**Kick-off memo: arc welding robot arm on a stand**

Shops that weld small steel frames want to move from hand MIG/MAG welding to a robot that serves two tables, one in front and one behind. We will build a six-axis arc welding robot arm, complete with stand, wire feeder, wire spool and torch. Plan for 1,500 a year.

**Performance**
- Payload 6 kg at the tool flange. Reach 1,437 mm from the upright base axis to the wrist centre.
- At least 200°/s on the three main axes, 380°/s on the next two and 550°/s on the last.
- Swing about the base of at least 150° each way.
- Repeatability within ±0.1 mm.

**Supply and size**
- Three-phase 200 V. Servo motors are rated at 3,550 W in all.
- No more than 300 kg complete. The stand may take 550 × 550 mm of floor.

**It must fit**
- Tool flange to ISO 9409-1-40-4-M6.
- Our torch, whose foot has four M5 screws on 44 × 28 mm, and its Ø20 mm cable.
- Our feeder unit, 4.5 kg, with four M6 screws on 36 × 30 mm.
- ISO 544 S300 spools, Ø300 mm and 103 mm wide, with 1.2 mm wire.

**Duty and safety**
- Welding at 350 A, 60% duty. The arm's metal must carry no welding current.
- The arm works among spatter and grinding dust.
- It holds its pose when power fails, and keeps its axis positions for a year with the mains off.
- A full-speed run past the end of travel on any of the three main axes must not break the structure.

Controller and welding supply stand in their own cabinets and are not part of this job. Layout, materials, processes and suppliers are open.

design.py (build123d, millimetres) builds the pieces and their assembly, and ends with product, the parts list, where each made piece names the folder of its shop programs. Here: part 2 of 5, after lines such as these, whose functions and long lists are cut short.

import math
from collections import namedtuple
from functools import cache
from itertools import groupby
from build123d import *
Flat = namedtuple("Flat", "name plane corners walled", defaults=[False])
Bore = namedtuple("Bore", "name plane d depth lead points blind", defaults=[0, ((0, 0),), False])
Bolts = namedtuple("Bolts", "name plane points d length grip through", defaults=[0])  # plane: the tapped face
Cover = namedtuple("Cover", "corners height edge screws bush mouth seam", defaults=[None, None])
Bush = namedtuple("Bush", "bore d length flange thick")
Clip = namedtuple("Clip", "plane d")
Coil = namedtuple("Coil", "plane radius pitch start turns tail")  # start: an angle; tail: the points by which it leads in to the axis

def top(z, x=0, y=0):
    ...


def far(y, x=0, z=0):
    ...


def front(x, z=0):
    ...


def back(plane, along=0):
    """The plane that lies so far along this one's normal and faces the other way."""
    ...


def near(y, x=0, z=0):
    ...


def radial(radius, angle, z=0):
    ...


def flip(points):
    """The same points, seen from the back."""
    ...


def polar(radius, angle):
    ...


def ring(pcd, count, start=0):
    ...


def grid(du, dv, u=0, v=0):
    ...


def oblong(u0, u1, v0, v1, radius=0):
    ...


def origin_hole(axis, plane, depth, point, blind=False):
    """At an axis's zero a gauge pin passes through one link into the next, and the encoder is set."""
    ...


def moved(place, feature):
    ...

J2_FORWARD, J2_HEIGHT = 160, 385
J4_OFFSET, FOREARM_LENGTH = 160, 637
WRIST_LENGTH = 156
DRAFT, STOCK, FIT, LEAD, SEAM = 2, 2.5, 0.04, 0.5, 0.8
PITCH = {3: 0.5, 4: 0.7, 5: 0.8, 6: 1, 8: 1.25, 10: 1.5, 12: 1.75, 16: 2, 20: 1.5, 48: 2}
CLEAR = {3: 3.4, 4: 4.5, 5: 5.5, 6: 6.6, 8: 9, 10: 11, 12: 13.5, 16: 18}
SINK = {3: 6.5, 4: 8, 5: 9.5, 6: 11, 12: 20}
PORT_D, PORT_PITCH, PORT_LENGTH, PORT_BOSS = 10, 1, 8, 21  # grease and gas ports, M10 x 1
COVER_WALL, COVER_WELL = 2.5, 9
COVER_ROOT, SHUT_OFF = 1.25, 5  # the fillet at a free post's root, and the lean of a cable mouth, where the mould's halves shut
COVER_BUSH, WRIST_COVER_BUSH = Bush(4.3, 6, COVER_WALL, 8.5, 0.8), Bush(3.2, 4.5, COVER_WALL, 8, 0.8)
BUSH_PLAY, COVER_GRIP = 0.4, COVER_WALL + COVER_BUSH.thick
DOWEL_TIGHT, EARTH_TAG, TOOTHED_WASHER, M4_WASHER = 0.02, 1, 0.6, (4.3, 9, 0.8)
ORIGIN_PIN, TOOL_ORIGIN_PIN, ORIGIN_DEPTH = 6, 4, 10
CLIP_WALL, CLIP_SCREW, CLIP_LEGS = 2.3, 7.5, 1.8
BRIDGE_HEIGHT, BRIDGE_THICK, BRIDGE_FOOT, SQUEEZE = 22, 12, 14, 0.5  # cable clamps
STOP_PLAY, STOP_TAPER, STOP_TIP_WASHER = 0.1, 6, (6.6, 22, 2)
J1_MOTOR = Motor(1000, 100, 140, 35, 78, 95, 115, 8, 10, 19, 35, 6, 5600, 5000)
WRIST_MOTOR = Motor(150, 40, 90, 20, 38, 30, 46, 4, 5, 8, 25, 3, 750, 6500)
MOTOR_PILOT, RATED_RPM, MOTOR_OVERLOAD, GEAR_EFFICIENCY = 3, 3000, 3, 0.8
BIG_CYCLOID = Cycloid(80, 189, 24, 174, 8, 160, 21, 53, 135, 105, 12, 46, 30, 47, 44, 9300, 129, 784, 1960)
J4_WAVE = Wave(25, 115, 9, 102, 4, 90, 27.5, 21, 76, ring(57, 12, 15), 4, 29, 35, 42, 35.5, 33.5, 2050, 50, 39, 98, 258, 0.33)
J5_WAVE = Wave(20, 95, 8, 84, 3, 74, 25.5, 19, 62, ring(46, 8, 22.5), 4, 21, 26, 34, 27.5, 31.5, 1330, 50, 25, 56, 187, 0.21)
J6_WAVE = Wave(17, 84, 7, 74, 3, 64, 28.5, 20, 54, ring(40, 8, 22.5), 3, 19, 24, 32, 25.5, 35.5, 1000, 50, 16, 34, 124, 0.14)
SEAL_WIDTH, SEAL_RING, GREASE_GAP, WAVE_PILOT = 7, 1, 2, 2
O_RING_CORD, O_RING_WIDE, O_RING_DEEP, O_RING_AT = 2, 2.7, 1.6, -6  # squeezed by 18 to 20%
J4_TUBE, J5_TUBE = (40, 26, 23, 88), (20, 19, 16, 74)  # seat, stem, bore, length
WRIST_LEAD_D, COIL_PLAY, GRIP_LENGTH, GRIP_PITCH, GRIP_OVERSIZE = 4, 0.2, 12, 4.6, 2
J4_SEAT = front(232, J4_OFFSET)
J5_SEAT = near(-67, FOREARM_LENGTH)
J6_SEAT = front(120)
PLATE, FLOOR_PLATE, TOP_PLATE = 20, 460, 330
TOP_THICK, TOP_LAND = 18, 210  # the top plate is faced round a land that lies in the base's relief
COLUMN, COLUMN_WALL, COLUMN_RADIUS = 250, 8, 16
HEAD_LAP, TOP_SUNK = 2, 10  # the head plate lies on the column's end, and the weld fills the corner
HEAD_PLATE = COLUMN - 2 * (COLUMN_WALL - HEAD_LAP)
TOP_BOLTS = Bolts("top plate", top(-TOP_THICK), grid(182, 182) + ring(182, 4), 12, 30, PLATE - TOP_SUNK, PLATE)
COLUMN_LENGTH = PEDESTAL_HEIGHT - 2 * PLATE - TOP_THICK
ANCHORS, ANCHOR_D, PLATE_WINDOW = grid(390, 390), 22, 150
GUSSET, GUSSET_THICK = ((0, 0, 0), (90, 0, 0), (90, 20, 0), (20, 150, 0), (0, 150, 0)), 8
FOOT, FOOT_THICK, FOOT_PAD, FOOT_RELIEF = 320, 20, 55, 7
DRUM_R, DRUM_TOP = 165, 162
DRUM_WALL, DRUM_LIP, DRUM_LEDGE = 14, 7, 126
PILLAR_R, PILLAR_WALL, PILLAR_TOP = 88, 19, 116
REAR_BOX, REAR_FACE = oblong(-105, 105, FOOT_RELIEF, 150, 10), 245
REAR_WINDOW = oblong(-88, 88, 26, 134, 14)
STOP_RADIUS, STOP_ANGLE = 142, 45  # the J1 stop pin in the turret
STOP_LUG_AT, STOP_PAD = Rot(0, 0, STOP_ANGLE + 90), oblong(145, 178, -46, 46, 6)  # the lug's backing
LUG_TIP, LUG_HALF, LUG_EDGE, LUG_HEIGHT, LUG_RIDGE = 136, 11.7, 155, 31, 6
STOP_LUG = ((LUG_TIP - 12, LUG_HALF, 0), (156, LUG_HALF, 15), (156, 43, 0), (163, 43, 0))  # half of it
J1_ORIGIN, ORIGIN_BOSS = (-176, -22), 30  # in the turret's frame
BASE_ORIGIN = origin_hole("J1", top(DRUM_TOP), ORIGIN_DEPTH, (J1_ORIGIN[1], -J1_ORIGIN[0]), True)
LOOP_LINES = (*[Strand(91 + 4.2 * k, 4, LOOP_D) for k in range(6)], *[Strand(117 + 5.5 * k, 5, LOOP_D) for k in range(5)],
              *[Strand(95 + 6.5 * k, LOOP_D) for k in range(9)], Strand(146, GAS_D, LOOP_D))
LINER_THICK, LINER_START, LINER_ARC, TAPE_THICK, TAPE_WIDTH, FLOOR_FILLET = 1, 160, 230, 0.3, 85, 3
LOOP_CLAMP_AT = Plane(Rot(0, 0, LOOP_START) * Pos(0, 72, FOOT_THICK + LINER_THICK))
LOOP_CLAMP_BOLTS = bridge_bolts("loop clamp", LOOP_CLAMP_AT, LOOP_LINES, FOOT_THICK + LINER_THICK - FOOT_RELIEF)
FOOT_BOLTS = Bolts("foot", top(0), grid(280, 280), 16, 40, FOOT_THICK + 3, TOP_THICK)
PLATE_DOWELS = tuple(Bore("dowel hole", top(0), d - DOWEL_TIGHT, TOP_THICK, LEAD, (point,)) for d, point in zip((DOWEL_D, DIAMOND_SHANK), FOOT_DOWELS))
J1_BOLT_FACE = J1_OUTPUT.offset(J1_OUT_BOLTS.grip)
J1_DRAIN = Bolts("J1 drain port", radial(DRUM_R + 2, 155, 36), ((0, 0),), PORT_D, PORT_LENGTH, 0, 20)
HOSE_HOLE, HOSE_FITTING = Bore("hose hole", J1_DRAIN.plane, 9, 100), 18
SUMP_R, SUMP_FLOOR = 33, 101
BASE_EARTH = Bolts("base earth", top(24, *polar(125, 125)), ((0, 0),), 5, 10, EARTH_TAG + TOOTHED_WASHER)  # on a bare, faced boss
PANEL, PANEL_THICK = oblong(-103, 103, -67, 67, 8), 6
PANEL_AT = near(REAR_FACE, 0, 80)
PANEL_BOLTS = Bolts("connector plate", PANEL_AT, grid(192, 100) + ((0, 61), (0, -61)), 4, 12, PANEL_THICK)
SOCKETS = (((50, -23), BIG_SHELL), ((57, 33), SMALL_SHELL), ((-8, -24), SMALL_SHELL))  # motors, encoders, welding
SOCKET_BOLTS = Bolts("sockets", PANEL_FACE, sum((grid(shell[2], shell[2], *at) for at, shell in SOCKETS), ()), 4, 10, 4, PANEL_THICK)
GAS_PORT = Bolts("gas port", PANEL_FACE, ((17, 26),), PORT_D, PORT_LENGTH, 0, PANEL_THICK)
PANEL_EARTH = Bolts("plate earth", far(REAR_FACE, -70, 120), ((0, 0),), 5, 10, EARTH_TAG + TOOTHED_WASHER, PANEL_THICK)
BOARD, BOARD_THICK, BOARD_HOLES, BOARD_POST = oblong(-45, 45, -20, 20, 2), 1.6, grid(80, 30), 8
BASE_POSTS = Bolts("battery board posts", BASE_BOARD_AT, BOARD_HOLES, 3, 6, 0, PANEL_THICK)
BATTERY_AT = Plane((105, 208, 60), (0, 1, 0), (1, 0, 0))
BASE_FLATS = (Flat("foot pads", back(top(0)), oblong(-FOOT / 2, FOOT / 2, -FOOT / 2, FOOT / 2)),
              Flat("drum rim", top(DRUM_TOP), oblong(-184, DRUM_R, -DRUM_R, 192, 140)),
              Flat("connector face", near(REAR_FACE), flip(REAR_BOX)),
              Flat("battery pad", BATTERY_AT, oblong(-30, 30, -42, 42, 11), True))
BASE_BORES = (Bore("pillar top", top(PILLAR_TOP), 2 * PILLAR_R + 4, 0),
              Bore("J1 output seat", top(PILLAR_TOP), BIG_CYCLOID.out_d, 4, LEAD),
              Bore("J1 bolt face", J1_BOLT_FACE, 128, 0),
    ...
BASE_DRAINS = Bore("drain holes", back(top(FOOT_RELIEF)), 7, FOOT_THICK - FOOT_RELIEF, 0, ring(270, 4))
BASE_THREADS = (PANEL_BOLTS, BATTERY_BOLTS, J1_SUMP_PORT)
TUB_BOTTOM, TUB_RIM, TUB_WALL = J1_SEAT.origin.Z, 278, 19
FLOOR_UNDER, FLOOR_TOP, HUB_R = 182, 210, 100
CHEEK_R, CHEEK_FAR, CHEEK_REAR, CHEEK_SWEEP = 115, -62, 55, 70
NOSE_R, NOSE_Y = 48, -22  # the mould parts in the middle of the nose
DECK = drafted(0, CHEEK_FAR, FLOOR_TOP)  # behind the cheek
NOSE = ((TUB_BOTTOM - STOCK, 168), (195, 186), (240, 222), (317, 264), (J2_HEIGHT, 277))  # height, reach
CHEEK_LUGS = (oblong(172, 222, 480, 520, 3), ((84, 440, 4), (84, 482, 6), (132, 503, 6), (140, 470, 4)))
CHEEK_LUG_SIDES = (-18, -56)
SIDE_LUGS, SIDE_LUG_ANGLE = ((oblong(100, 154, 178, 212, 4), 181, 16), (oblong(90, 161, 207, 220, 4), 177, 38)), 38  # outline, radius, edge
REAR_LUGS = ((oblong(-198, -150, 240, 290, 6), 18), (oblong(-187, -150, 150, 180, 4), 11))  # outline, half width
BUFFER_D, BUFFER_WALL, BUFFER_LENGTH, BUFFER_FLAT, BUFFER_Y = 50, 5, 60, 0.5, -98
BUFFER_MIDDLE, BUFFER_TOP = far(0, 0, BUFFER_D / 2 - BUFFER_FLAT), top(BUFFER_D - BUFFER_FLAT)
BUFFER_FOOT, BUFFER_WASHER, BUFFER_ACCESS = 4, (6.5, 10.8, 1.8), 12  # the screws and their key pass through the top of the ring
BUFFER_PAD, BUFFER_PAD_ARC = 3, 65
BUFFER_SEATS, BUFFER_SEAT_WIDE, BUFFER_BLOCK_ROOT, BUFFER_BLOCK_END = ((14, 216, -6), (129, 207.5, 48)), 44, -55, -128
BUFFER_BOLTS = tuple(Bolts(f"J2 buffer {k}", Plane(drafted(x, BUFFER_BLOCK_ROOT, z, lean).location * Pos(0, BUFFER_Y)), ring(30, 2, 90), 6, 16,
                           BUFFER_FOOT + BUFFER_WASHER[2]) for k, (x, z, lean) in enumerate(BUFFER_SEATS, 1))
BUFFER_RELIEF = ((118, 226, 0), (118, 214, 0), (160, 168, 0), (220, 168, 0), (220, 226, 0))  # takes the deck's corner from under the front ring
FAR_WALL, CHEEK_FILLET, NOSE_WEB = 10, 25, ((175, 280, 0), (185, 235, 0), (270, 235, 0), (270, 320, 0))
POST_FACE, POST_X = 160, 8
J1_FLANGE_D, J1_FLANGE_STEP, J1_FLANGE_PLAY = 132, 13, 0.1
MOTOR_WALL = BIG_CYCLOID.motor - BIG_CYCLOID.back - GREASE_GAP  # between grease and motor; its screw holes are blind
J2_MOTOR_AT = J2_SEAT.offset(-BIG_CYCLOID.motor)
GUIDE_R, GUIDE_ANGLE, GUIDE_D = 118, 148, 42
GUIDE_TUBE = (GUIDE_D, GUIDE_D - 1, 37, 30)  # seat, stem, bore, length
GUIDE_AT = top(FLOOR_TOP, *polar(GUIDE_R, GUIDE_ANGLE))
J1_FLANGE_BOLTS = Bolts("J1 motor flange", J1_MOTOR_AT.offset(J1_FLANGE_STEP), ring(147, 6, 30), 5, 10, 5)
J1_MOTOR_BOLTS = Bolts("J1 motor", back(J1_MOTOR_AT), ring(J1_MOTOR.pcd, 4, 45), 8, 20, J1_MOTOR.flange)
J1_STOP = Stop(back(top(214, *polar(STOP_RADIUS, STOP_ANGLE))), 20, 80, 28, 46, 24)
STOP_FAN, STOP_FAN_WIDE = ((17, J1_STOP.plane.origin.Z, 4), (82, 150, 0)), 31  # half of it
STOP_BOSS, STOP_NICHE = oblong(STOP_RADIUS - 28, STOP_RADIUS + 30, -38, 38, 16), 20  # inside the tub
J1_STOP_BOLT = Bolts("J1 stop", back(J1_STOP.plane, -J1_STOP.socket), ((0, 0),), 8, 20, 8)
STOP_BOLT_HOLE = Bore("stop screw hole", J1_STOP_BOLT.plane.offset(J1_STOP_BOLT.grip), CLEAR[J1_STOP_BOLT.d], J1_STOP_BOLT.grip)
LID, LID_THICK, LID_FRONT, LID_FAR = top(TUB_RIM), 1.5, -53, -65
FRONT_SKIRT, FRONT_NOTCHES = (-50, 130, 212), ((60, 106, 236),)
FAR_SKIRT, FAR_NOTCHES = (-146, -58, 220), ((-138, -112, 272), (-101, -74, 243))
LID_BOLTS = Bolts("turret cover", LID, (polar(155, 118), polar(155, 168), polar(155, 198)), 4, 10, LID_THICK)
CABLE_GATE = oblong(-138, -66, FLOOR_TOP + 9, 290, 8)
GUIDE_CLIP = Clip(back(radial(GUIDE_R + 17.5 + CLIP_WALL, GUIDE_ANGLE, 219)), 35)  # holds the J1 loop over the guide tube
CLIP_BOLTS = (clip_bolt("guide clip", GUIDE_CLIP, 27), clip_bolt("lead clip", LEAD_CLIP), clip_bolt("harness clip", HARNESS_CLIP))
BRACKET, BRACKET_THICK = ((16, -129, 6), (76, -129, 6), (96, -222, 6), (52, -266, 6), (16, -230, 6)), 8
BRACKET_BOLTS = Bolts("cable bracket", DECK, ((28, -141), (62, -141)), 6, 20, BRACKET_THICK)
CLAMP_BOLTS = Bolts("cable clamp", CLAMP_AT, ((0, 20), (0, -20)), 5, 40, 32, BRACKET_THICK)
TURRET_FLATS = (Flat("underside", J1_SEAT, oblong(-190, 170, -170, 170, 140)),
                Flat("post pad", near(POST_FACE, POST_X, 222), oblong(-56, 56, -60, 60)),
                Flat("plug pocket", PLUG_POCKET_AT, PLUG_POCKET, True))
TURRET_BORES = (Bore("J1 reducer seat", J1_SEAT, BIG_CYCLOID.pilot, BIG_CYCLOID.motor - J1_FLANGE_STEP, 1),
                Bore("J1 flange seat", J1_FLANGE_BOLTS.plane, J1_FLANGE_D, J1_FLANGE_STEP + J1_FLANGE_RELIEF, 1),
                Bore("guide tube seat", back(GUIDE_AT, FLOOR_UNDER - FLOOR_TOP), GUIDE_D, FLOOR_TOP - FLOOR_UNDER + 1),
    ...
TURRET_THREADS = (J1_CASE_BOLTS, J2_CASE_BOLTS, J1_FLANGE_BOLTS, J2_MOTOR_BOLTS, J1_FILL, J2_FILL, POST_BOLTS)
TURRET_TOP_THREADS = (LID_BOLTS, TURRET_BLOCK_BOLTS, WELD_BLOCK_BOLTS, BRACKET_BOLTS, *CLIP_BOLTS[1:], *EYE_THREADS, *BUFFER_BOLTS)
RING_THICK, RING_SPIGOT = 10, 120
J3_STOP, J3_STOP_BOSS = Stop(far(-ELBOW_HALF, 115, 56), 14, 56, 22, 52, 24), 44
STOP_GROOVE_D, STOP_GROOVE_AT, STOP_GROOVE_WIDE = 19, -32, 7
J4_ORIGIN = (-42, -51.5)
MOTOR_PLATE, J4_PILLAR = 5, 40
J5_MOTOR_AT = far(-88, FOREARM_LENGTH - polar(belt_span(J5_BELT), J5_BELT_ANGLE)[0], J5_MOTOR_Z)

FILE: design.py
J5_PLATE_BOLTS = Bolts("J5 motor plate", J5_MOTOR_AT, ((-14, -33), (14, -33), (33, -7)), 4, 12, MOTOR_PLATE + M4_WASHER[2], 7)
SMALL_MOTOR_HOLES = ring(WRIST_MOTOR.pcd, 4, 45)
RING_SECTION = ((J4_WAVE.body / 2, 0, LEAD), (J4_WAVE.body / 2, -RING_THICK, LEAD), (RING_SPIGOT / 2 - 4, -RING_THICK),
                (RING_SPIGOT / 2 - 4, -RING_THICK - 4), ((RING_SPIGOT - FIT) / 2, -RING_THICK - 4, LEAD),
                ((RING_SPIGOT - FIT) / 2, -RING_THICK), (74, -RING_THICK, 1), (74, 0, 1))

# ---------------------------------------------------------------- forearm
ROOT_OUTPUT, ROOT_THICK, ROOT_SPOT = front(J4_SEAT.origin.X + J4_WAVE.out), 11, 1.5
ROOT_FACE = ROOT_OUTPUT.offset(ROOT_THICK)
ROOT_DISC = ((0, 234 - STOCK), (76, 234 - STOCK), (76, 264, 12), (0, 264))  # radius, x
BEAM_NEAR, BEAM_PARTING, BEAM_FAR, BEAM_WALL = -50, -60, -88, 7
BEAM = ((246, -45, 10), (330, -46, 200), (490, -32, 300), (590, -46, 100), (693, -62, 56), (693, 62, 56), (572, 46, 200),
        (376, 101, 60), (246, 104, 14))
BEAM_ROOM = ((272, -32, 8), (330, -37, 100), (490, -24, 200), (575, -32, 10), (575, 36, 10), (374, 93, 40), (272, 95, 8))
MOTOR_BOX = ((246, -60, 0), (418, -60, 0), (374, 31, 14), (246, 31, 12))  # x, y
MOTOR_BOX_LOW, MOTOR_BOX_HIGH = 36, 99
MOTOR_ROOM = oblong(272, 370, 43, 91, 6)
# The box's sloping front is cored out from the motor's room (x, y)
BOX_NOSE, BOX_NOSE_LOW, BOX_NOSE_HIGH = ((360, BEAM_NEAR, 0), (405, BEAM_NEAR, 4), (371, 20, 4), (360, 20, 0)), 44, 90
BEAM_WINDOWS = (oblong(280, 312, -16, 60, 8), oblong(496, 530, -18, 12, 8))
BEAM_ENTRY = oblong(268, 284, -12, 12, 5)
BEAM_RECESS, BEAM_RECESS_DEPTH = ((330, -31, 6), (470, -21, 3), (470, -13, 3), (330, 8, 14)), 3
BEAM_RIB, BEAM_RIB_LOW, BEAM_RIB_THICK = ((255, -60, 0), (445, -60, 0), (255, 18, 0)), (-47, -37), 10  # x, y; z at its two ends
COLLAR, COLLAR_TOP, COLLAR_GROOVE = oblong(502, 530, -36, 56, 7), 24, oblong(512, 520, -26, 46, 3.5)
BELT_COVER = Cover(((264, -39, 12), (330, -44, 200), (490, -30, 300), (590, -44, 100), (691, -60, 54), (691, 60, 54), (572, 44.5, 200),
                    (376, 99.5, 60), (264, 101, 14)), 38, 10,
                   ((273, -22), (273, 30), (410, -28), (430, 47), (560, -31), (560, 17), (677, 23), (679, -24)), COVER_BUSH)
ROOT_COVER = Cover(oblong(-48, 43, -35.8, 35.8, 9), 22, 6, ((35, 28), (35, -28)), COVER_BUSH, (-48, 0, 90, 24, 18))
J4_OUT_BOLTS = Bolts("J4 output", ROOT_OUTPUT, J4_WAVE.out_holes, 4, 16, ROOT_THICK - ROOT_SPOT + M4_WASHER[2])
ROOT_BOLT_FACE = Bore("J4 bolt face", ROOT_FACE, 67, ROOT_SPOT)
# The J6 leads cross the belt on a guard, in two clips. The J5 coil lies on the guard's round end, over the pulley
GUARD, GUARD_THICK, GUARD_POST = oblong(534, FOREARM_LENGTH, -25, 16, 4), 2, 20
GUARD_END_D, GUARD_HOLE = 74, 37
GUARD_POSTS = Bolts("lead guard posts", far(BEAM_FAR), ((542, -19), (588, 8)), 5, 8, 0)
GUARD_BOLTS = Bolts("lead guard", far(BEAM_FAR - GUARD_POST), GUARD_POSTS.points, 5, 10, GUARD_THICK + CLIP_LEGS)
WRIST_CLIPS = tuple(Clip(Plane(GUARD_BOLTS.plane.location * Pos(u, v, GUARD_THICK) * Rot(0, 0, turn) * Pos(-4 - CLIP_SCREW, 0)), 8)
                    for (u, v), turn in zip(GUARD_POSTS.points, (-70, 70)))
J5_COIL = Coil(far(BEAM_FAR - GUARD_POST - GUARD_THICK - WRIST_LEAD_D / 2, FOREARM_LENGTH), 29, COIL_PLAY + WRIST_LEAD_D, 240, 1.75,
               ((-23, -18.5, 8), (-8, -22, 9), (3.5, -11, 7.5), (3, 2.5, -2.5), (0, 0, -37, (0, 0, -1))))
J5_ORIGIN = (-47, -29)
J5_CASE_BOLTS = Bolts("J5 case", J5_SEAT, ring(J5_WAVE.pcd, 12), 3, 20, J5_WAVE.flange + 4)
BELT_COVER_BOLTS = Bolts("belt cover", far(BEAM_FAR), BELT_COVER.screws, 4, 10, COVER_GRIP)
ROOT_COVER_BOLTS = Bolts("root cover", ROOT_FACE, ROOT_COVER.screws, 4, 10, COVER_GRIP, ROOT_THICK + WAVE_PILOT)
J5_RING_THICK = 8
J5_RING_SECTION = ((J5_WAVE.body / 2 + 0.1, 0, LEAD), (48.5, 0, LEAD), (48.5, J5_RING_THICK, LEAD), (J5_WAVE.body / 2 + 0.1, J5_RING_THICK, LEAD))
# The casting's machined faces, seats and threads
FORE_FLATS = (Flat("cover face", far(BEAM_FAR), oblong(244, 695, -62, 106)),
              Flat("root rim", back(front(234)), oblong(-78, 78, -78, 78, 70)))
FORE_BORES = (Bore("root skirt", back(front(234)), J4_WAVE.od + 5, 17),
              Bore("J4 output seat", back(ROOT_OUTPUT, -WAVE_PILOT), J4_WAVE.out_d, WAVE_PILOT, LEAD),
              Bore("J4 output holes", back(ROOT_OUTPUT), CLEAR[4], ROOT_THICK, 0, J4_OUT_BOLTS.points),
              Bore("cable tube seat", back(ROOT_OUTPUT), J4_TUBE[0], ROOT_THICK + LEAD, LEAD),
              origin_hole("J4", back(front(234)), 30, *flip((J4_ORIGIN,))),
              origin_hole("J5", far(BEAM_FAR, FOREARM_LENGTH), BEAM_NEAR - BEAM_FAR, J5_ORIGIN),
              Bore("J5 flange recess", J5_SEAT.offset(17), 98, 17),
              Bore("J5 reducer seat", J5_SEAT, J5_WAVE.body, 22, LEAD))
FORE_THREADS = (J5_CASE_BOLTS, J5_PLATE_BOLTS, GUARD_POSTS, BELT_COVER_BOLTS, ROOT_COVER_BOLTS)

# ---------------------------------------------------------------- wrist
WRIST_HALF = 41
WRIST_OUTLINE = ((-66, -44, 14), (90, -44, 8), (90, 43, 8), (-10, 43, 40), (-46, 28, 24))
WRIST_ROOM = ((-42, -30, 12), (75, -30, 8), (75, 30, 8), (-24, 30, 16), (-42, 22, 8))
WRIST_COLLAR = ((0, 80), (44, 82), (48, 86), (48, 96 + STOCK), (0, 96 + STOCK))  # radius, x
WRIST_OUTPUT = near(J5_SEAT.origin.Y + J5_WAVE.out)
WRIST_FACE, J6_CUP, J6_MOTOR_AT = front(96), 72, front(71)
WRIST_COVER = Cover(flip(((-63, -42, 13), (78.5, -42, 8), (78.5, 41, 8), (-10, 41, 38), (-44, 26.5, 22))), 8, 5,
                    flip(((-48, -31), (8, 34), (66, 34), (66, -34.5))), WRIST_COVER_BUSH, seam=oblong(-7, -5, -44, 44))
J5_OUT_BOLTS = Bolts("J5 output", WRIST_OUTPUT, J5_WAVE.out_holes, 4, 16, 10)
WRIST_COVER_BOLTS = Bolts("wrist cover", near(WRIST_HALF), WRIST_COVER.screws, 3, 10, COVER_GRIP)
J6_HOUSING_BOLTS = Bolts("J6 housing", WRIST_FACE, ring(85, 4, 45), 4, 20, 12)
J6_CASE_BOLTS = Bolts("J6 case", J6_SEAT, ring(J6_WAVE.pcd, 12), 3, 20, J6_WAVE.flange + 6)
J6_OUT_BOLTS = Bolts("J6 output", J6_SEAT.offset(J6_WAVE.out), J6_WAVE.out_holes, 3, 20, 12.5)
# The casting's machined faces, seats and threads
WRIST_FLATS = (Flat("front face", WRIST_FACE, oblong(-50, 50, -50, 50, 40)),
               Flat("cover face", near(WRIST_HALF), oblong(-80, 85, -58, 58, 11), True),
               Flat("J5 boss", back(WRIST_OUTPUT, -WAVE_PILOT), oblong(-38, 38, -38, 38, 30)))
WRIST_BORES = (Bore("J6 housing seat", WRIST_FACE, J6_CUP, 35, LEAD),
               Bore("J5 output seat", back(WRIST_OUTPUT, -WAVE_PILOT), J5_WAVE.out_d, WAVE_PILOT, LEAD),
               Bore("J5 bolt face", WRIST_OUTPUT.offset(10), 56, 0),
               Bore("J5 output holes", back(WRIST_OUTPUT), CLEAR[4], 10, 0, J5_OUT_BOLTS.points),
               Bore("cable tube seat", back(WRIST_OUTPUT), J5_TUBE[0], 10, LEAD),
               origin_hole("J5", far(-WRIST_HALF), ORIGIN_DEPTH, J5_ORIGIN, True))
WRIST_THREADS = (WRIST_COVER_BOLTS, J6_HOUSING_BOLTS)
J6_STEP, J6_DEPTH = J6_SEAT.origin.X - WRIST_FACE.origin.X, J6_SEAT.origin.X - J6_MOTOR_AT.origin.X
J6_HOUSING_SECTION = ((WRIST_MOTOR.pilot / 2, -J6_DEPTH, LEAD), ((J6_CUP - FIT) / 2, -J6_DEPTH, 1), ((J6_CUP - FIT) / 2, -J6_STEP),
                      (48, -J6_STEP, LEAD), (48, 0, 1), (J6_WAVE.body / 2, 0, LEAD), (J6_WAVE.body / 2, MOTOR_PLATE - J6_DEPTH),
                      (WRIST_MOTOR.pilot / 2, MOTOR_PLATE - J6_DEPTH))
NOSE_SEAL, NOSE_LENGTH = 62, 22.5
NOSE_ORIGIN = origin_hole("J6", top(NOSE_LENGTH), ORIGIN_DEPTH, polar(37, 255), True)
NOSE_SECTION = ((J6_WAVE.body / 2, 0, LEAD), (42, 0, LEAD), (42, NOSE_LENGTH, 1), (NOSE_SEAL / 2, NOSE_LENGTH, LEAD),
                (NOSE_SEAL / 2, NOSE_LENGTH - SEAL_WIDTH), (29.8, NOSE_LENGTH - SEAL_WIDTH), (29.8, 10.5), (J6_WAVE.body / 2, 10.5))
# The coupling's set screw lies between two of its sunk screws. A key reaches it through a plugged hole ahead of the wrist cover
COUPLING_LENGTH, COUPLING_R, COUPLING_GRIP, COUPLING_TURN = 7, 19, 4, 30
COUPLING_HOLES = ring(J6_WAVE.hub_pcd, 6, COUPLING_TURN)
COUPLING_SCREW = Bolts("set screw", back(front(-COUPLING_R, -COUPLING_LENGTH / 2)), ((0, 0),), 4, 5, 0, COUPLING_R - 3)
KEY_HOLE = Bore("key hole", front(J6_CUP / 2, COUPLING_SCREW.plane.origin.Z - J6_WAVE.end), 3, 5)
KEY_PLUG = Bolts("key plug", near(WRIST_HALF), ((J6_SEAT.origin.X + KEY_HOLE.plane.origin.Z, 0),), 4, 5, 0, 8)
HOUSING_SPARE = Bolts("accessory", radial(48, 18, -J6_STEP / 2), ((0, 0),), 4, 4, 0)
COUPLING_SECTION = ((WRIST_MOTOR.shaft / 2, -COUPLING_LENGTH, LEAD), (COUPLING_R, -COUPLING_LENGTH, LEAD), (COUPLING_R, 3, LEAD),
                    (J6_WAVE.hub / 2, 3, LEAD), (J6_WAVE.hub / 2, 0), (WRIST_MOTOR.shaft / 2, 0))
# The tool flange is ISO 9409-1-40-4-M6; 6.5 of its 50 pilot stand free of the nose ring.
FLANGE_D, FLANGE_RECESS, FLANGE_PCD, FLANGE_PIN = 50, 25, 40, 6
FLANGE_THICK = WRIST_LENGTH - J6_OUT_BOLTS.plane.origin.X
FLANGE_PIN_HOLE = Bore("pin hole", top(FLANGE_THICK, 0, FLANGE_PCD / 2), FLANGE_PIN, FLANGE_THICK, 0.3)
FLANGE_SECTION = ((8, 0), (J6_WAVE.out_d / 2, 0), (J6_WAVE.out_d / 2, -WAVE_PILOT, LEAD), (29.3, -WAVE_PILOT), (29.3, 2, LEAD),
                  ((FLANGE_D - FIT) / 2, 2), ((FLANGE_D - FIT) / 2, FLANGE_THICK, LEAD), (FLANGE_RECESS / 2, FLANGE_THICK, LEAD),
                  (FLANGE_RECESS / 2, FLANGE_THICK - 6), (8, FLANGE_THICK - 6))

# ---------------------------------------------------------------- torch
TOOL_FACE, TORCH_PLATE, TORCH_SPIGOT = front(WRIST_LENGTH), 12, 4  # spigot and dowel locate the mount, as ISO 9409-1 asks
# An insulating flange, four collar bushes and a glass-epoxy dowel part the torch and its mount from the earthed wrist
INSULATING_D, INSULATING_THICK, BRACKET_SPIGOT = 62, 4, 18
INSULATING_SECTION = ((BRACKET_SPIGOT / 2, -TORCH_SPIGOT), ((FLANGE_RECESS - FIT) / 2, -TORCH_SPIGOT, LEAD), ((FLANGE_RECESS - FIT) / 2, 0),
                      (INSULATING_D / 2, 0, LEAD), (INSULATING_D / 2, INSULATING_THICK, LEAD), (BRACKET_SPIGOT / 2, INSULATING_THICK, LEAD))
INSULATING_PIN_HOLE = Bore("pin hole", top(INSULATING_THICK, 0, FLANGE_PCD / 2), FLANGE_PIN + 0.2, INSULATING_THICK)
TORCH_BUSH, TORCH_WASHER = Bush(6.2, 8, 7, 13, 2), (6.4, 12, 1.6)
TORCH_BUSH_RELIEF = 1  # under each bush, so that only its collar seats
BRACKET_FACE = TOOL_FACE.offset(INSULATING_THICK)
TORCH_BUSH_SEAT = INSULATING_THICK + TORCH_BUSH_RELIEF + TORCH_BUSH.length
TORCH_BRACKET = ((-31, 31, 30), (-31, -20, 60), (-20, -94, 5), (20, -94, 5), (31, -20, 60), (31, 31, 30))
TOOL_BOLTS = Bolts("torch bracket", TOOL_FACE, ring(FLANGE_PCD, 4, 45), 6, 25, TORCH_BUSH_SEAT + TORCH_BUSH.thick + TORCH_WASHER[2], FLANGE_THICK)
HOLDER_WIDTH, HOLDER_FACE = 40, BRACKET_FACE.origin.X

HOLDER = tuple((HOLDER_FACE + x, z, 0) for x, z in ((-12, -52), (-12, -112), (108, -112), (108, -100), (0, -100), (0, -52)))
HOLDER_BOLTS = Bolts("torch holder", BRACKET_FACE, ((0, -61), (0, -73), (0, -85)), 6, 20, TORCH_PLATE, 12)
TORCH_AT = Plane((228, 0, -112), (1, 0, 0), (0, 0, -1))  # the shock sensor's foot
TORCH_BOLTS = Bolts("torch", TORCH_AT, grid(44, 28), 5, 40, 30, 12)
# Holder and torch are each located by one round dowel and one diamond pin
HOLDER_PINS = Bore("holder pins", BRACKET_FACE, FLANGE_PIN, HOLDER_BOLTS.through, 0.3, ((-12, -61), (12, -85)))
TORCH_PINS = Bore("torch pins", TORCH_AT, FLANGE_PIN, TORCH_BOLTS.through, 0.3, ((-22, 0), (22, 0)))
TORCH_PIN_SHANK = 5
TORCH_PIN_SEATS = tuple(TORCH_PINS._replace(d=d - DOWEL_TIGHT, points=(point,)) for d, point in zip((FLANGE_PIN, TORCH_PIN_SHANK), TORCH_PINS.points))
BRACKET_BORES = (Bore("dowel holes", back(Plane.XY), FLANGE_PIN - DOWEL_TIGHT, TORCH_PLATE, 0.3, flip(((0, FLANGE_PCD / 2), HOLDER_PINS.points[0]))),
                 Bore("diamond pin hole", back(Plane.XY), TORCH_PIN_SHANK - DOWEL_TIGHT, TORCH_PLATE, 0.3, flip(HOLDER_PINS.points[1:])),
                 Bore("bush holes", back(Plane.XY), TORCH_BUSH.d + BUSH_PLAY, TORCH_PLATE, 0, TOOL_BOLTS.points),
                 Bore("bush seats", top(TORCH_PLATE), TORCH_BUSH.flange + 3, TORCH_PLATE - TORCH_BUSH.length - TORCH_BUSH_RELIEF, 0, TOOL_BOLTS.points, True),
                 origin_hole("J6", back(Plane.XY), TORCH_PLATE, *flip(NOSE_ORIGIN.points)))
TORCH_HEIGHT, TORCH_TAIL, NECK_BEND, NECK_ANGLE, NOZZLE_LENGTH = 38, -158, 180, 31, 135

# ---------------------------------------------------------------- wire feeder
FEEDER_TILT = 20
FEEDER = Pos(50, 36, 297) * Rot(0, -FEEDER_TILT, 0)  # the wire leaves along x
FEEDER_SOLE, INSULATOR_THICK, FEEDER_STRIP, FEEDER_STRIP_WIDTH, FEEDER_RISER = -56, 6, 6, 84, -72
FEEDER_SHELF = Plane(FEEDER * Pos(-90, -36, FEEDER_SOLE - INSULATOR_THICK))
FEEDER_BOLTS = Bolts("feeder", FEEDER_SHELF, grid(36, 30, 0, -14), 6, 20, INSULATOR_THICK + 8, FEEDER_STRIP)
INSULATOR = oblong(-30, 30, -FEEDER_STRIP_WIDTH / 2, FEEDER_STRIP_WIDTH / 2, 5)
FEEDER_GEARCASE = ((-128, -8, 10), (-232, -58, 14), (-238, -96, 14), (-178, -122, 30), (-84, -166, 22), (-26, -136, 22), (-14, -92, 10), (-70, -40, 10))
FEEDER_BOX = oblong(-78, 8, -96, 6, 6)
FEEDER_MOTOR_AT, FEEDER_MOTOR_LEAN, FEEDER_MOTOR_D, FEEDER_MOTOR_LENGTH = (-176, 56, -42), 31, 80, 142
FEED_ROLLS, FEED_ROLL_D, PRESSURE_KNOBS, FEEDER_INLET = (-92, -146), 36, (-44, -194), -340
# Bent sleeves: where each starts in its fitting, its bend radius and its angle.
SOCKET_BOOT, INLET_BOOT = (Pos(0, 0, 100) * Rot(0, 0, 175), 125, 36), (Pos(0, 0, 34) * Rot(0, 0, 30), 250, 25)
TORCH_BOOT = (back(front(TORCH_TAIL, TORCH_HEIGHT)).location * Rot(0, 0, 110), 80, 22)


# ================================================================ features
UP = (Align.CENTER, Align.CENTER, Align.MIN)


def outline(corners, inset=0):
    """The face inside corners (u, v, radius), or inside a circle of that radius, drawn in by inset."""
    if not isinstance(corners, tuple):
        return Face(Wire.make_circle(corners - inset))
    if sum(a[0] * b[1] - a[1] * b[0] for a, b in zip(corners, corners[1:] + corners[:1])) < 0:
        corners = corners[::-1]
    spots, turns = [Vector(u, v) for u, v, _ in corners], []
    for k, (spot, (_, _, radius)) in enumerate(zip(spots, corners)):
        come, go = (spot - spots[k - 1]).normalized(), (spots[(k + 1) % len(spots)] - spot).normalized()
        half = math.atan2(come.cross(go).Z, come.dot(go)) / 2
        inward, side = Vector(0, 0, 1).cross(come + go).normalized(), math.copysign(1, half)
        room = 0.498 * min((spot - spots[k - 1]).length, (spots[(k + 1) % len(spots)] - spot).length)
        radius = min(radius, room / abs(math.tan(half)))
        spot += inward * (inset / math.cos(half))
        radius = max(radius - side * inset, 0.5) if radius else 0
        run = radius * abs(math.tan(half))
        turns.append((spot - come * run, spot + inward * (side * radius * (1 / math.cos(half) - 1)), spot + go * run))
    edges = []
    for (start, middle, end), following in zip(turns, turns[1:] + turns[:1]):
        if (end - start).length > 1e-6:
            edges.append(Edge.make_three_point_arc(start, middle, end))
        edges.append(Edge.make_line(end, following[0]))
    return Face(Wire(edges))


def prism(plane, corners, height, inset=0):
    return Solid.extrude(plane * outline(corners, inset), plane.z_dir * height)


def slab(plane, corners, height, edge=0, inset=0, draft=DRAFT):
    """A drafted body on an outline, with its far edge rounded. corners may be a function of the inset."""
    face = corners if callable(corners) else lambda by: outline(corners, by)
    crown = plane.offset(height)
    body = Solid.make_loft([plane * face(inset).outer_wire(),
                            crown * face(inset + abs(height) * math.tan(math.radians(draft))).outer_wire()], ruled=True)
    rim = [e for e in body.edges() if abs(crown.to_local_coords(e @ 0.5).Z) < 1e-4]
    return body.fillet(edge, rim) if edge else body


def chamfered(section):
    """The corners of a turned section with their chamfers cut."""
    points = []
    for k, (r, z, *size) in enumerate(section):
        for other in (section[k - 1], section[(k + 1) % len(section)]) if size else ():
            part = size[0] / math.hypot(other[0] - r, other[1] - z)
            points.append((r + (other[0] - r) * part, z + (other[1] - z) * part))
        if not size:
            points.append((r, z))
    return points


def turned(section, mode=Mode.ADD):
    with BuildSketch(Plane.XZ) as half:
        Polygon(*chamfered(section), align=None)
    revolve(half.sketch, Axis.Z, mode=mode)


def drum(plane, section):
    """A body of revolution about the plane's normal, from corners (radius, height, fillet)."""
    face = Plane.XZ * outline(tuple((r, z, *(size or [0])) for r, z, *size in section))
    return plane * Solid.revolve(face, 360, Axis.Z)


def rods(plane, d, height, points=((0, 0),)):
    return [Solid.make_cylinder(d / 2, abs(height), Plane(plane.from_local_coords((u, v, min(height, 0))), plane.x_dir, plane.z_dir))
            for u, v in points]


def cones(plane, d, end_d, height, points=((0, 0),)):
    return [Solid.make_cone(d / 2, end_d / 2, abs(height), Plane(plane.from_local_coords(p), plane.x_dir, plane.z_dir * height))
            for p in points]


def remove(*solids):
    add(list(solids), mode=Mode.SUBTRACT)


def holes(plane, d, depth, points=((0, 0),)):
    remove(*rods(plane, d, -depth, points))


def screw_holes(plane, d, depth, points, sunk=0):
    holes(plane, CLEAR[d], depth, points)
    if sunk:
        holes(plane, SINK[d], sunk, points)


def o_ring_groove(seat):
    floor = (seat - FIT) / 2 - O_RING_DEEP
    remove(drum(top(O_RING_AT), oblong(floor, seat / 2 + 1, -O_RING_WIDE / 2, O_RING_WIDE / 2)))


def pitch_of(bolts):
    return PORT_PITCH if bolts.name.endswith("port") else PITCH[bolts.d]


def depths(bolts):
    """How deep a hole is tapped, and how deep it is drilled."""
    tapped = math.ceil(bolts.length - bolts.grip + 1.5 * pitch_of(bolts))
    return (bolts.through,) * 2 if bolts.through else (tapped, tapped + math.ceil(2 * pitch_of(bolts)))


def tap(*patterns):
    cutters = []
    for bolts in patterns:
        (tapped, drilled), r, core = depths(bolts), bolts.d / 2, tap_drill(bolts) / 2
        point = ((core, -tapped), (core, -drilled)) if drilled > tapped else ()
        cutters += pattern(bolts, ((0, 0), (r, 0), (r, -tapped), *point, (0, -drilled)))
    remove(*cutters)


def tap_drill(bolts):
    return round(bolts.d - pitch_of(bolts) + 0.01, 1)


def pattern(feature, section):
    return [drum(Plane(feature.plane.location * Pos(point)), section) for point in feature.points]


def sink(*bores):
    cutters = []
    for bore in bores:
        r, mouth = bore.d / 2, bore.d / 2 + bore.lead
        lead = ((mouth, 0), (r, -bore.lead)) if bore.lead else ()
        cutters += pattern(bore, ((0, STOCK + 1), (mouth, STOCK + 1), *lead, (r, -bore.depth), (0, -bore.depth)))
    remove(*cutters)


def machine(flats, bores, threads):
    """Faces, seats and threads of a casting."""
    remove(*[prism(flat.plane, flat.corners, 60 if flat.walled else STOCK + 2.5) for flat in flats])
    sink(*bores)
    tap(*threads)


def own(bolts, z=0):
    """A pattern of threads on a piece's own top face."""
    return bolts._replace(plane=top(z))


def cover_skin(cover):
    return slab(Plane.XY, cover.corners, cover.height, cover.edge)


def cover_wells(cover):
    """Wells for the screw heads, the holes under them, and the seam across the crown."""
    seam = [slab(top(cover.height), cover.seam, -0.6, draft=30)] if cover.seam else []
    return [*seam, *cones(top(COVER_WALL), COVER_WELL, COVER_WELL + cover.height / 25, cover.height, cover.screws),
            *rods(Plane.XY, cover.bush.d + BUSH_PLAY, COVER_WALL + 1, cover.screws)]


def cover_mouth(cover):
    """The arch for the cables, carried on past the wall; its flanks and its end lean."""
    u, v, turn, wide, high = cover.mouth
    lean = high * math.tan(math.radians(SHUT_OFF))
    arch = ((-wide / 2, 0, 0), (wide / 2, 0, 0), (wide / 2 - lean, high, 6), (lean - wide / 2, high, 6))
    side = ((cover.edge, 0, 0), (cover.edge, high, 0), (-COVER_WALL, high, 0), (-COVER_WALL - lean, 0, 0))
    return Pos(u, v) * Rot(0, 0, -turn) * (prism(far(wide), arch, 2 * wide) & prism(front(-wide), side, 2 * wide))


def cover_room(cover):
    with BuildPart() as room:
        add(slab(Plane.XY, cover.corners, cover.height - COVER_WALL, cover.edge - COVER_WALL, COVER_WALL))
        post, rim = COVER_WELL / 2 + COVER_WALL - 0.5, outline(cover.corners).outer_wire()
        remove(*cones(Plane.XY, 2 * post, 2 * post + cover.height / 25, cover.height, cover.screws))
        for screw in map(Vector, cover.screws):  # a rib ties a post to the wall beside it
            way = rim.closest_points(Vertex(screw))[0] - screw
            half = 4 if way.length < post + 2 * COVER_WALL else 0.8
            if way.length < 3 * post:
                remove(slab(Plane(screw, way, (0, 0, 1)), oblong(0, way.length + post, -half, half), cover.height, draft=-0.8))
        crown = room.faces().filter_by(Plane.XY).sort_by(Axis.Z)[-1]
        if crown.inner_wires():  # the posts that stand free
            fillet([edge for root in crown.inner_wires() for edge in root.edges()], COVER_ROOT)
        if cover.mouth:
            add(cover_mouth(cover) & cover_skin(cover))
    return room.part


def moulded(cover):
    with BuildPart() as shell:
        add(cover_skin(cover))
        remove(cover_room(cover))
        remove(*cover_wells(cover))
    return shell.part


def bent(plane, line, thick, width):
    """Sheet along a line of corners (u, v) on its left face, bent at an inside radius of its thickness, or 1.5 times that from 5 mm."""
    spots, left, right = [Vector(*p) for p in line], [], []
    for k, spot in enumerate(spots):
        come = (spot - spots[k - 1] if k else spots[1] - spot).normalized()
        go = (spots[k + 1] - spot).normalized() if k + 1 < len(spots) else come
        turn, across = come.cross(go).Z, (come + go).cross(Vector(0, 0, 1)) * (thick / (1 + come.dot(go)))
        radii = (0, 0) if abs(turn) < 1e-6 else (bend_radius(thick), bend_radius(thick) + thick)[::1 if turn > 0 else -1]
        left.append((spot.X, spot.Y, radii[0]))
        right.append((spot.X + across.X, spot.Y + across.Y, radii[1]))
    return prism(plane, tuple(left + right[::-1]), width)


def bend_radius(thick):
    return thick * (1.5 if thick >= 5 else 1)


def bridge_outline(lines, bolts):
    (left, _), (right, _) = bolts.points
    with BuildSketch() as side:
        add(outline(oblong(left - BRIDGE_FOOT / 2, right + BRIDGE_FOOT / 2, 0, BRIDGE_HEIGHT, 2)))
        for (d, lift), row in groupby(lines, lambda line: line[1:]):  # like lines that lie side by side share a window
            places = [line.at for line in row]
            with Locations(((places[0] + places[-1]) / 2, -SQUEEZE)):
                RectangleRounded(places[-1] - places[0] + d + 2, 2 * (d + lift), d / 3, mode=Mode.SUBTRACT)
    return side.sketch


def bridge(lines, bolts):
    """A clamp that presses a ribbon of cables on the casting under it."""
    with BuildPart() as clamp:
        extrude(far(BRIDGE_THICK / 2) * bridge_outline(lines, bolts), BRIDGE_THICK, dir=(0, -1, 0))
        screw_holes(top(BRIDGE_HEIGHT), bolts.d, BRIDGE_HEIGHT, bolts.points)
    return clamp.part


def stop_pin_section(stop):
    r = (stop.shank - STOP_PLAY) / 2
    return (0, -stop.socket), (r, -stop.socket, 1), (r, -STOP_TAPER), (stop.d / 2, 0), (stop.d / 2, stop.length, LEAD), (0, stop.length)


def stop_tip(stop):
    """The thread for the sleeve's screw, and for a puller."""
    return Bolts(f"stop tip {stop.d}", top(stop.length), ((0, 0),), 6, 16, STOP_TIP_WASHER[2])


def make_stop_pin():
    with BuildPart() as pin:
        turned(stop_pin_section(J1_STOP))
        tap(stop_tip(J1_STOP), moved(J1_STOP.plane.location.inverse(), J1_STOP_BOLT))
    return pin.part


def make_j3_stop_pin():
    with BuildPart() as pin:
        turned(stop_pin_section(J3_STOP))
        remove(drum(top(STOP_GROOVE_AT), oblong(STOP_GROOVE_D / 2, J3_STOP.shank, -STOP_GROOVE_WIDE / 2, STOP_GROOVE_WIDE / 2)))
        tap(stop_tip(J3_STOP))
    return pin.part


# ================================================================ pedestal
def make_floor_plate():
    with BuildPart() as plate:
        with BuildSketch():
            RectangleRounded(FLOOR_PLATE, FLOOR_PLATE, 20)
            Circle(PLATE_WINDOW / 2, mode=Mode.SUBTRACT)
            with Locations(*ANCHORS):
                Circle(ANCHOR_D / 2, mode=Mode.SUBTRACT)
        extrude(amount=PLATE)
    return plate.part


def make_column():
    with BuildPart() as column:
        with BuildSketch():
            RectangleRounded(COLUMN, COLUMN, COLUMN_RADIUS)
            offset(amount=-COLUMN_WALL, mode=Mode.SUBTRACT)
        extrude(amount=COLUMN_LENGTH)
    return column.part


def make_gusset():
    with BuildPart() as gusset:
        extrude(outline(GUSSET), GUSSET_THICK)
    return gusset.part


def head_plate_outline():
    with BuildSketch() as sheet:
        RectangleRounded(HEAD_PLATE, HEAD_PLATE, COLUMN_RADIUS - COLUMN_WALL)
        Circle(PLATE_WINDOW / 2, mode=Mode.SUBTRACT)
    return sheet.sketch


def make_head_plate():
    with BuildPart() as plate:
        extrude(head_plate_outline(), PLATE)
        tap(own(TOP_BOLTS, PLATE))
    return plate.part


def make_top_plate():
    with BuildPart() as plate:
        with BuildSketch():
            RectangleRounded(TOP_PLATE, TOP_PLATE, 10)
            Circle(PLATE_WINDOW / 2, mode=Mode.SUBTRACT)
        extrude(amount=-TOP_THICK)
        with BuildSketch():
            Rectangle(TOP_LAND, TOP_LAND)
            Circle(PLATE_WINDOW / 2, mode=Mode.SUBTRACT)
        extrude(amount=PLATE - TOP_THICK)
        tap(FOOT_BOLTS)
        sink(*PLATE_DOWELS)
        screw_holes(TOP_BOLTS.plane.offset(PLATE), TOP_BOLTS.d, PLATE, TOP_BOLTS.points, TOP_SUNK)
    return plate.part


# ================================================================ base
@cache
def base_skin():
    with BuildPart() as skin:
        add(slab(top(FOOT_THICK), oblong(-FOOT / 2, FOOT / 2, -FOOT / 2, FOOT / 2, 16), FOOT_RELIEF - FOOT_THICK))
        for u, v in grid(FOOT - FOOT_PAD - 3, FOOT - FOOT_PAD - 3):
            add(slab(top(FOOT_RELIEF, u, v), oblong(-FOOT_PAD / 2, FOOT_PAD / 2, -FOOT_PAD / 2, FOOT_PAD / 2, 14), -FOOT_RELIEF - STOCK))
        add(drum(Plane.XY, ((0, FOOT_RELIEF), (DRUM_R + 1, FOOT_RELIEF), (DRUM_R + 2, FOOT_THICK), (DRUM_R - 1, DRUM_TOP + STOCK), (0, DRUM_TOP + STOCK))))
        add(prism(far(REAR_FACE + STOCK), REAR_BOX, 140))
        add(prism(BATTERY_AT.offset(STOCK), oblong(-27, 27, -39, 39, 9), -8))
        add(STOP_LUG_AT * slab(top(FOOT_THICK), STOP_PAD, DRUM_TOP + STOCK - FOOT_THICK, draft=1.5))
        add(cones(top(DRUM_TOP + STOCK), ORIGIN_BOSS, ORIGIN_BOSS + 2, -20, BASE_ORIGIN.points))
    return skin.part


@cache
def base_room():
    """The ring in which the cables curl, and the connector box behind it."""
    with BuildPart() as room:
        inner, lip = DRUM_R - DRUM_WALL, DRUM_R - DRUM_LIP
        add(drum(Plane.XY, ((0, PILLAR_TOP + STOCK), (PILLAR_R, PILLAR_TOP + STOCK), (PILLAR_R, FOOT_THICK, FLOOR_FILLET), (inner, FOOT_THICK, FLOOR_FILLET),
                            (inner, DRUM_LEDGE - 12, 6), (lip, DRUM_LEDGE, 6), (lip, DRUM_TOP + 10), (0, DRUM_TOP + 10))))
        add(slab(top(PILLAR_TOP + STOCK), SUMP_R, SUMP_FLOOR - PILLAR_TOP - STOCK, 2))
        add(prism(far(REAR_FACE - 16), oblong(-96, 96, FOOT_THICK + LINER_THICK, 141, 8), 118))
        add(prism(far(REAR_FACE + 10), REAR_WINDOW, 30))
        remove(STOP_LUG_AT * stop_lug())
        remove(prism(BATTERY_AT, oblong(-14, 30, -50, 40, 6), -16), prism(LOOP_CLAMP_AT, oblong(72, 168, -12, 12, 4), -4))
        remove(*rods(J1_DRAIN.plane, PORT_BOSS, -J1_DRAIN.through), *rods(BASE_EARTH.plane.offset(STOCK), 18, -10))
    return room.part


def stop_lug():
    ridge = ((-LUG_HALF, 0, 0), (LUG_HALF, 0, 0), (LUG_HALF - LUG_RIDGE, LUG_RIDGE, 3), (LUG_RIDGE - LUG_HALF, LUG_RIDGE, 3))
    with BuildPart() as lug:
        add(prism(top(LUG_EDGE), STOP_LUG + flip(STOP_LUG)[::-1], -LUG_HEIGHT))
        split(bisect_by=front(LUG_TIP))
        add(prism(front(LUG_TIP, LUG_EDGE), ridge, DRUM_R - LUG_TIP))
    return lug.part


def base_hollow():
    """The hollow of the pillar, open underneath for the J1 output bolts."""
    return drum(Plane.XY, ((0, -10), (PILLAR_R - PILLAR_WALL + 2, -10), (PILLAR_R - PILLAR_WALL - 2, J1_BOLT_FACE.origin.Z - STOCK, 5),
                           (0, J1_BOLT_FACE.origin.Z - STOCK)))


def make_base():
    with BuildPart() as base:
        add(base_skin())
        remove(base_room(), base_hollow())
        machine(BASE_FLATS, (*BASE_BORES, BASE_DRAINS, HOSE_HOLE), (*BASE_THREADS, J1_DRAIN, BASE_EARTH, LOOP_CLAMP_BOLTS))
    return base.part


def lining(inner, outer, height):
    """An arc of the ring, as far round as the loop rolls."""
    with BuildPart() as arc:
        with BuildSketch(Plane.XZ.rotated((0, 0, LINER_START))):
            add(outline(oblong(inner, outer, 0, height)))
        revolve(axis=Axis.Z, revolution_arc=LINER_ARC)
    return arc.part


def make_floor_liner():
    with BuildPart() as liner:
        add(lining(PILLAR_R + FLOOR_FILLET, DRUM_R - DRUM_WALL - FLOOR_FILLET, LINER_THICK))
        holes(top(LINER_THICK), BASE_DRAINS.d, LINER_THICK, BASE_DRAINS.points)
    return liner.part


def make_loop_clamp():
    return bridge(LOOP_LINES, LOOP_CLAMP_BOLTS)


def make_connector_plate():
    with BuildPart() as plate:
        extrude(outline(PANEL), PANEL_THICK)
        for at, (body, _, _) in SOCKETS:
            holes(top(PANEL_THICK, *at), body + 0.5, PANEL_THICK)
        screw_holes(top(PANEL_THICK), 4, PANEL_THICK, PANEL_BOLTS.points)
        for bolts in (SOCKET_BOLTS, GAS_PORT, BASE_POSTS, PANEL_EARTH):
            tap(seen_from(PANEL_AT, bolts))
    return plate.part


def seen_from(plane, bolts):
    """A pattern of through threads, as it lies on a plate that stands on this plane."""
    points = tuple(tuple(plane.to_local_coords(bolts.plane.from_local_coords(p)))[:2] for p in bolts.points)
    return own(bolts, bolts.through)._replace(points=points)


def make_battery_board():
    with BuildPart() as board:
        extrude(outline(BOARD), BOARD_THICK)
        holes(top(BOARD_THICK), 3.2, BOARD_THICK, BASE_POSTS.points)
    return board.part


# ================================================================ turret
def tub_section(z, reach, inset):
    """The tub's round, drawn out to a nose under the shoulder, and to a slight ridge behind where the mould parts."""
    big, small = DRUM_R - inset, NOSE_R - inset
    nose, ridge, level = Vector(reach - NOSE_R, NOSE_Y), Vector(-big - 1, NOSE_Y), Vector(0, 0, z)
    lean, spread = math.degrees(math.atan2(nose.Y, nose.X)), math.degrees(math.acos((big - small) / nose.length))
    rear, flank = 360 + math.degrees(math.atan2(ridge.Y, ridge.X)), math.degrees(math.acos(big / ridge.length))

    def arc(centre, radius, start, end):
        return Edge.make_three_point_arc(*[centre + polar(radius, angle) for angle in (start, (start + end) / 2, end)])

    tip = arc(level + nose, small, lean - spread, lean + spread)
    near_side, far_side = arc(level, big, lean + spread, rear - flank), arc(level, big, rear + flank, 360 + lean - spread)
    return Wire([near_side, Edge.make_line(near_side @ 1, level + ridge), Edge.make_line(level + ridge, far_side @ 0), far_side,
                 Edge.make_line(far_side @ 1, tip @ 0), tip, Edge.make_line(tip @ 1, near_side @ 0)])


def buffer_block():
    seats = [tuple(Vector(x, z) + polar(side * BUFFER_SEAT_WIDE / 2, -lean)) for x, z, lean in BUFFER_SEATS for side in (-1, 1)]
    under = ((seats[-1][0] - 14, FLOOR_UNDER - 6, 6), (seats[0][0], FLOOR_UNDER - 6, 6))
    return slab(far(BUFFER_BLOCK_ROOT), (*seats, *under), BUFFER_BLOCK_ROOT - BUFFER_BLOCK_END)


def stop_pocket():
    """The fan in which the J1 stop pin bends, either way round its circle."""
    fan = STOP_FAN + tuple((-u, *rest) for u, *rest in STOP_FAN[::-1])
    track = drum(Plane.XY, oblong(STOP_RADIUS - STOP_FAN_WIDE / 2, STOP_RADIUS + STOP_FAN_WIDE / 2, 0, TUB_RIM))
    return prism(radial(HUB_R, STOP_ANGLE), fan, DRUM_R - HUB_R) & track


@cache
def turret_skin():
    slope = math.tan(math.radians(DRAFT))
    with BuildPart() as skin:
        add(Solid.make_loft([tub_section(z, reach, 0) for z, reach in NOSE]))
        add([slab(far(NOSE_Y), lug, side * half) for lug, half in REAR_LUGS for side in (1, -1)])
        remove(prism(top(TUB_BOTTOM - STOCK), oblong(-220, -100, -60, 60), -20))
        remove(prism(front(-200), ((0, 420, 0), (0, TUB_RIM, CHEEK_SWEEP), (200, TUB_RIM, 0), (200, 420, 0)), 500))
        remove(prism(front(-200), ((CHEEK_FAR, 420, 0), (CHEEK_FAR, FLOOR_TOP, 8),
                                   (CHEEK_FAR - 140, FLOOR_TOP - 140 * slope, 0), (CHEEK_FAR - 140, 420, 0)), 500))
        remove(prism(near(POST_FACE + STOCK), oblong(-100, 100, -300, -150), 20))
        add(drum(near(0, J2_FORWARD, J2_HEIGHT), ((0, CHEEK_FAR - 1), (CHEEK_R - 1, CHEEK_FAR - 1, 3), (CHEEK_R + 0.5, NOSE_Y), (CHEEK_R - 0.5, 1, 9), (90, 1),
                                                  (89, J2_MOTOR_AT.origin.Y + STOCK), (0, J2_MOTOR_AT.origin.Y + STOCK))))
        behind = ((CHEEK_REAR + 200 * slope, 200, 0), (-220, 200, 0))  # room for the J1 motor
        remove(prism(top(TUB_RIM, 0, NOSE_Y), ((CHEEK_REAR, 0, 0), *behind, *flip(behind)[::-1]), 200))
        add([slab(far(NOSE_Y), lug, NOSE_Y - side) for lug in CHEEK_LUGS for side in CHEEK_LUG_SIDES])
        for lug, radius, edge in SIDE_LUGS:
            add(slab(far(30), lug, -120, draft=1.5) & prism(radial(radius, SIDE_LUG_ANGLE), oblong(-80, edge, TUB_BOTTOM, TUB_RIM), -30))
        heel = far(CHEEK_FAR + FAR_WALL, CHEEK_REAR + 2 - CHEEK_FILLET, TUB_RIM + CHEEK_FILLET)
        add(prism(heel, oblong(0, CHEEK_FILLET, -CHEEK_FILLET, 0), FAR_WALL) - rods(heel, 2 * CHEEK_FILLET, FAR_WALL))
        remove(slab(far(CHEEK_FAR), BUFFER_RELIEF, CHEEK_FAR - BUFFER_BLOCK_END, draft=-DRAFT))
        add(buffer_block())
    return skin.part

@cache
def turret_room():
    with BuildPart() as room:
        add(Solid.make_loft([tub_section(z, reach, TUB_WALL) for z, reach in NOSE]))
        add(prism(front(-200), oblong(CHEEK_FAR + FAR_WALL, POST_FACE - 20, FLOOR_TOP, 380, 4), 500), mode=Mode.INTERSECT)
        remove(prism(front(CHEEK_REAR), oblong(-70, 0.5, TUB_RIM + 22, 400), 260), prism(front(CHEEK_REAR + 2), oblong(-70, -40, 200, 400), 260))
        remove(*rods(J2_MOTOR_AT.offset(-STOCK - LEAD), 2 * CHEEK_R + 2, 80), prism(far(J2_MOTOR_AT.origin.Y + STOCK + LEAD), NOSE_WEB, 50))
        remove(*rods(top(TUB_RIM + 5), 16, -30, LID_BOLTS.points))
        remove(Rot(0, 0, STOP_ANGLE) * prism(top(STOP_BOLT_HOLE.plane.origin.Z), STOP_BOSS, FLOOR_UNDER - STOP_BOLT_HOLE.plane.origin.Z))
        add(rods(STOP_BOLT_HOLE.plane, STOP_NICHE, 20))
        remove(prism(GUIDE_CLIP.plane, oblong(17.5, 32.5, -8, 14, 3), -20))
        add(prism(far(CHEEK_FAR + 20), CABLE_GATE, 30))
        with BuildPart(mode=Mode.PRIVATE) as under:
            add(drum(Plane.XY, ((HUB_R, 150), (HUB_R, FLOOR_UNDER, 4), (DRUM_R - TUB_WALL, FLOOR_UNDER, 4), (DRUM_R - TUB_WALL, 150))))
            remove(prism(top(TUB_BOTTOM - STOCK), oblong(90, 170, 2, 32), 50), prism(top(TUB_BOTTOM - STOCK), oblong(132, 170, -32, 50, 6), 50))
            add(rods(top(150, GUIDE_AT.origin.X, GUIDE_AT.origin.Y), GUIDE_D + 3, FLOOR_UNDER - 150))
        add(under.part)
        add(stop_pocket())
    return room.part


def make_turret():
    with BuildPart() as turret:
        add(turret_skin())
        remove(turret_room())
        machine(TURRET_FLATS, (*TURRET_BORES, STOP_BOLT_HOLE), (*TURRET_THREADS, *TURRET_TOP_THREADS, CLIP_BOLTS[0]))
    return turret.part


def make_buffer():
    bolts = BUFFER_BOLTS[0]
    with BuildPart() as buffer:
        with BuildSketch(BUFFER_MIDDLE):
            Circle(BUFFER_D / 2)
            Circle(BUFFER_D / 2 - BUFFER_WALL, mode=Mode.SUBTRACT)
        extrude(amount=BUFFER_LENGTH / 2, both=True)
        split(bisect_by=Plane.XY)
        holes(BUFFER_TOP, BUFFER_ACCESS, 2 * BUFFER_WALL, bolts.points)
        screw_holes(top(BUFFER_FOOT + BUFFER_WALL), bolts.d, BUFFER_FOOT + BUFFER_WALL, bolts.points, BUFFER_WALL)
    return buffer.part


def make_buffer_pad():
    with BuildPart() as pad:
        with BuildSketch(Plane(BUFFER_MIDDLE.location * radial(BUFFER_D / 2, 90 - BUFFER_PAD_ARC / 2).location * Rot(0, -90, 0))):
            add(outline(oblong(0, BUFFER_PAD, -BUFFER_LENGTH / 2, BUFFER_LENGTH / 2)))
        revolve(axis=Axis(BUFFER_MIDDLE.origin, BUFFER_MIDDLE.z_dir), revolution_arc=BUFFER_PAD_ARC)
    return pad.part


def j1_flange_section():
    thick, rim, spigot = MOTOR_WALL, BIG_CYCLOID.pilot / 2 - 0.25, (J1_FLANGE_D - J1_FLANGE_PLAY) / 2
    return ((J1_MOTOR.pilot / 2, 0, LEAD), (spigot, 0, 1), (spigot, -J1_FLANGE_STEP),
            (rim, -J1_FLANGE_STEP, 1), (rim, -thick, LEAD), (BIG_CYCLOID.seal / 2, -thick, LEAD),
            (BIG_CYCLOID.seal / 2, SEAL_WIDTH - thick), (20, SEAL_WIDTH - thick), (20, -MOTOR_PILOT - 1), (J1_MOTOR.pilot / 2, -MOTOR_PILOT - 1))


def make_j1_motor_flange():
    with BuildPart() as flange:
        turned(j1_flange_section())
        o_ring_groove(J1_FLANGE_D)
        tap(own(J1_MOTOR_BOLTS))
        screw_holes(back(top(-MOTOR_WALL)), 5, 10, J1_FLANGE_BOLTS.points, 5)
    return flange.part


def tube_section(seat, stem, bore, length):
    """A sleeve with a collar and eased mouths; it is pressed in just under the collar."""
    tight, mouth = (seat + max(0.002 * seat, 0.05)) / 2, (stem - bore) / 4
    step = ((seat / 2 - LEAD, -9),) if seat > stem + 1 else ()
    return ((bore / 2, 2, mouth), (seat / 2 + 2, 2, LEAD), (seat / 2 + 2, 0), (tight, 0), (tight, -8), *step, (stem / 2, -9),
            (stem / 2, -length, LEAD), (bore / 2, -length, mouth))


def make_guide_tube():
    with BuildPart() as tube:
        turned(tube_section(*GUIDE_TUBE))
    return tube.part


def lid_top():
    with BuildSketch() as sheet:
        Circle(DRUM_R - 1)
        add(outline(oblong(-200, LID_FRONT - 2 * LID_THICK, LID_FAR + 2 * LID_THICK, 200)), mode=Mode.INTERSECT)
        with Locations(*LID_BOLTS.points):
            Circle(CLEAR[4] / 2, mode=Mode.SUBTRACT)
    return sheet.sketch


def make_turret_cover():
    with BuildPart() as lid:
        extrude(lid_top(), LID_THICK)
        start, end, low = FRONT_SKIRT
        add(bent(far(end), ((LID_FRONT - 8, LID_THICK), (LID_FRONT, LID_THICK), (LID_FRONT, low - TUB_RIM)), LID_THICK, end - start))
        start, end, low = FAR_SKIRT
        add(bent(front(start), ((LID_FAR, low - TUB_RIM), (LID_FAR, LID_THICK), (LID_FAR + 8, LID_THICK)), LID_THICK, end - start))
        for plane, notches in ((front(LID_FRONT), FRONT_NOTCHES), (far(LID_FAR), FAR_NOTCHES)):
            remove(*[prism(plane, oblong(start, end, -100, edge - TUB_RIM, 6), -LID_THICK) for start, end, edge in notches])
    return lid.part


def make_cable_bracket():
    with BuildPart() as bracket:
        extrude(outline(BRACKET), BRACKET_THICK)
        screw_holes(top(BRACKET_THICK), 6, BRACKET_THICK, BRACKET_BOLTS.points)
        tap(seen_from(DECK, CLAMP_BOLTS))
    return bracket.part
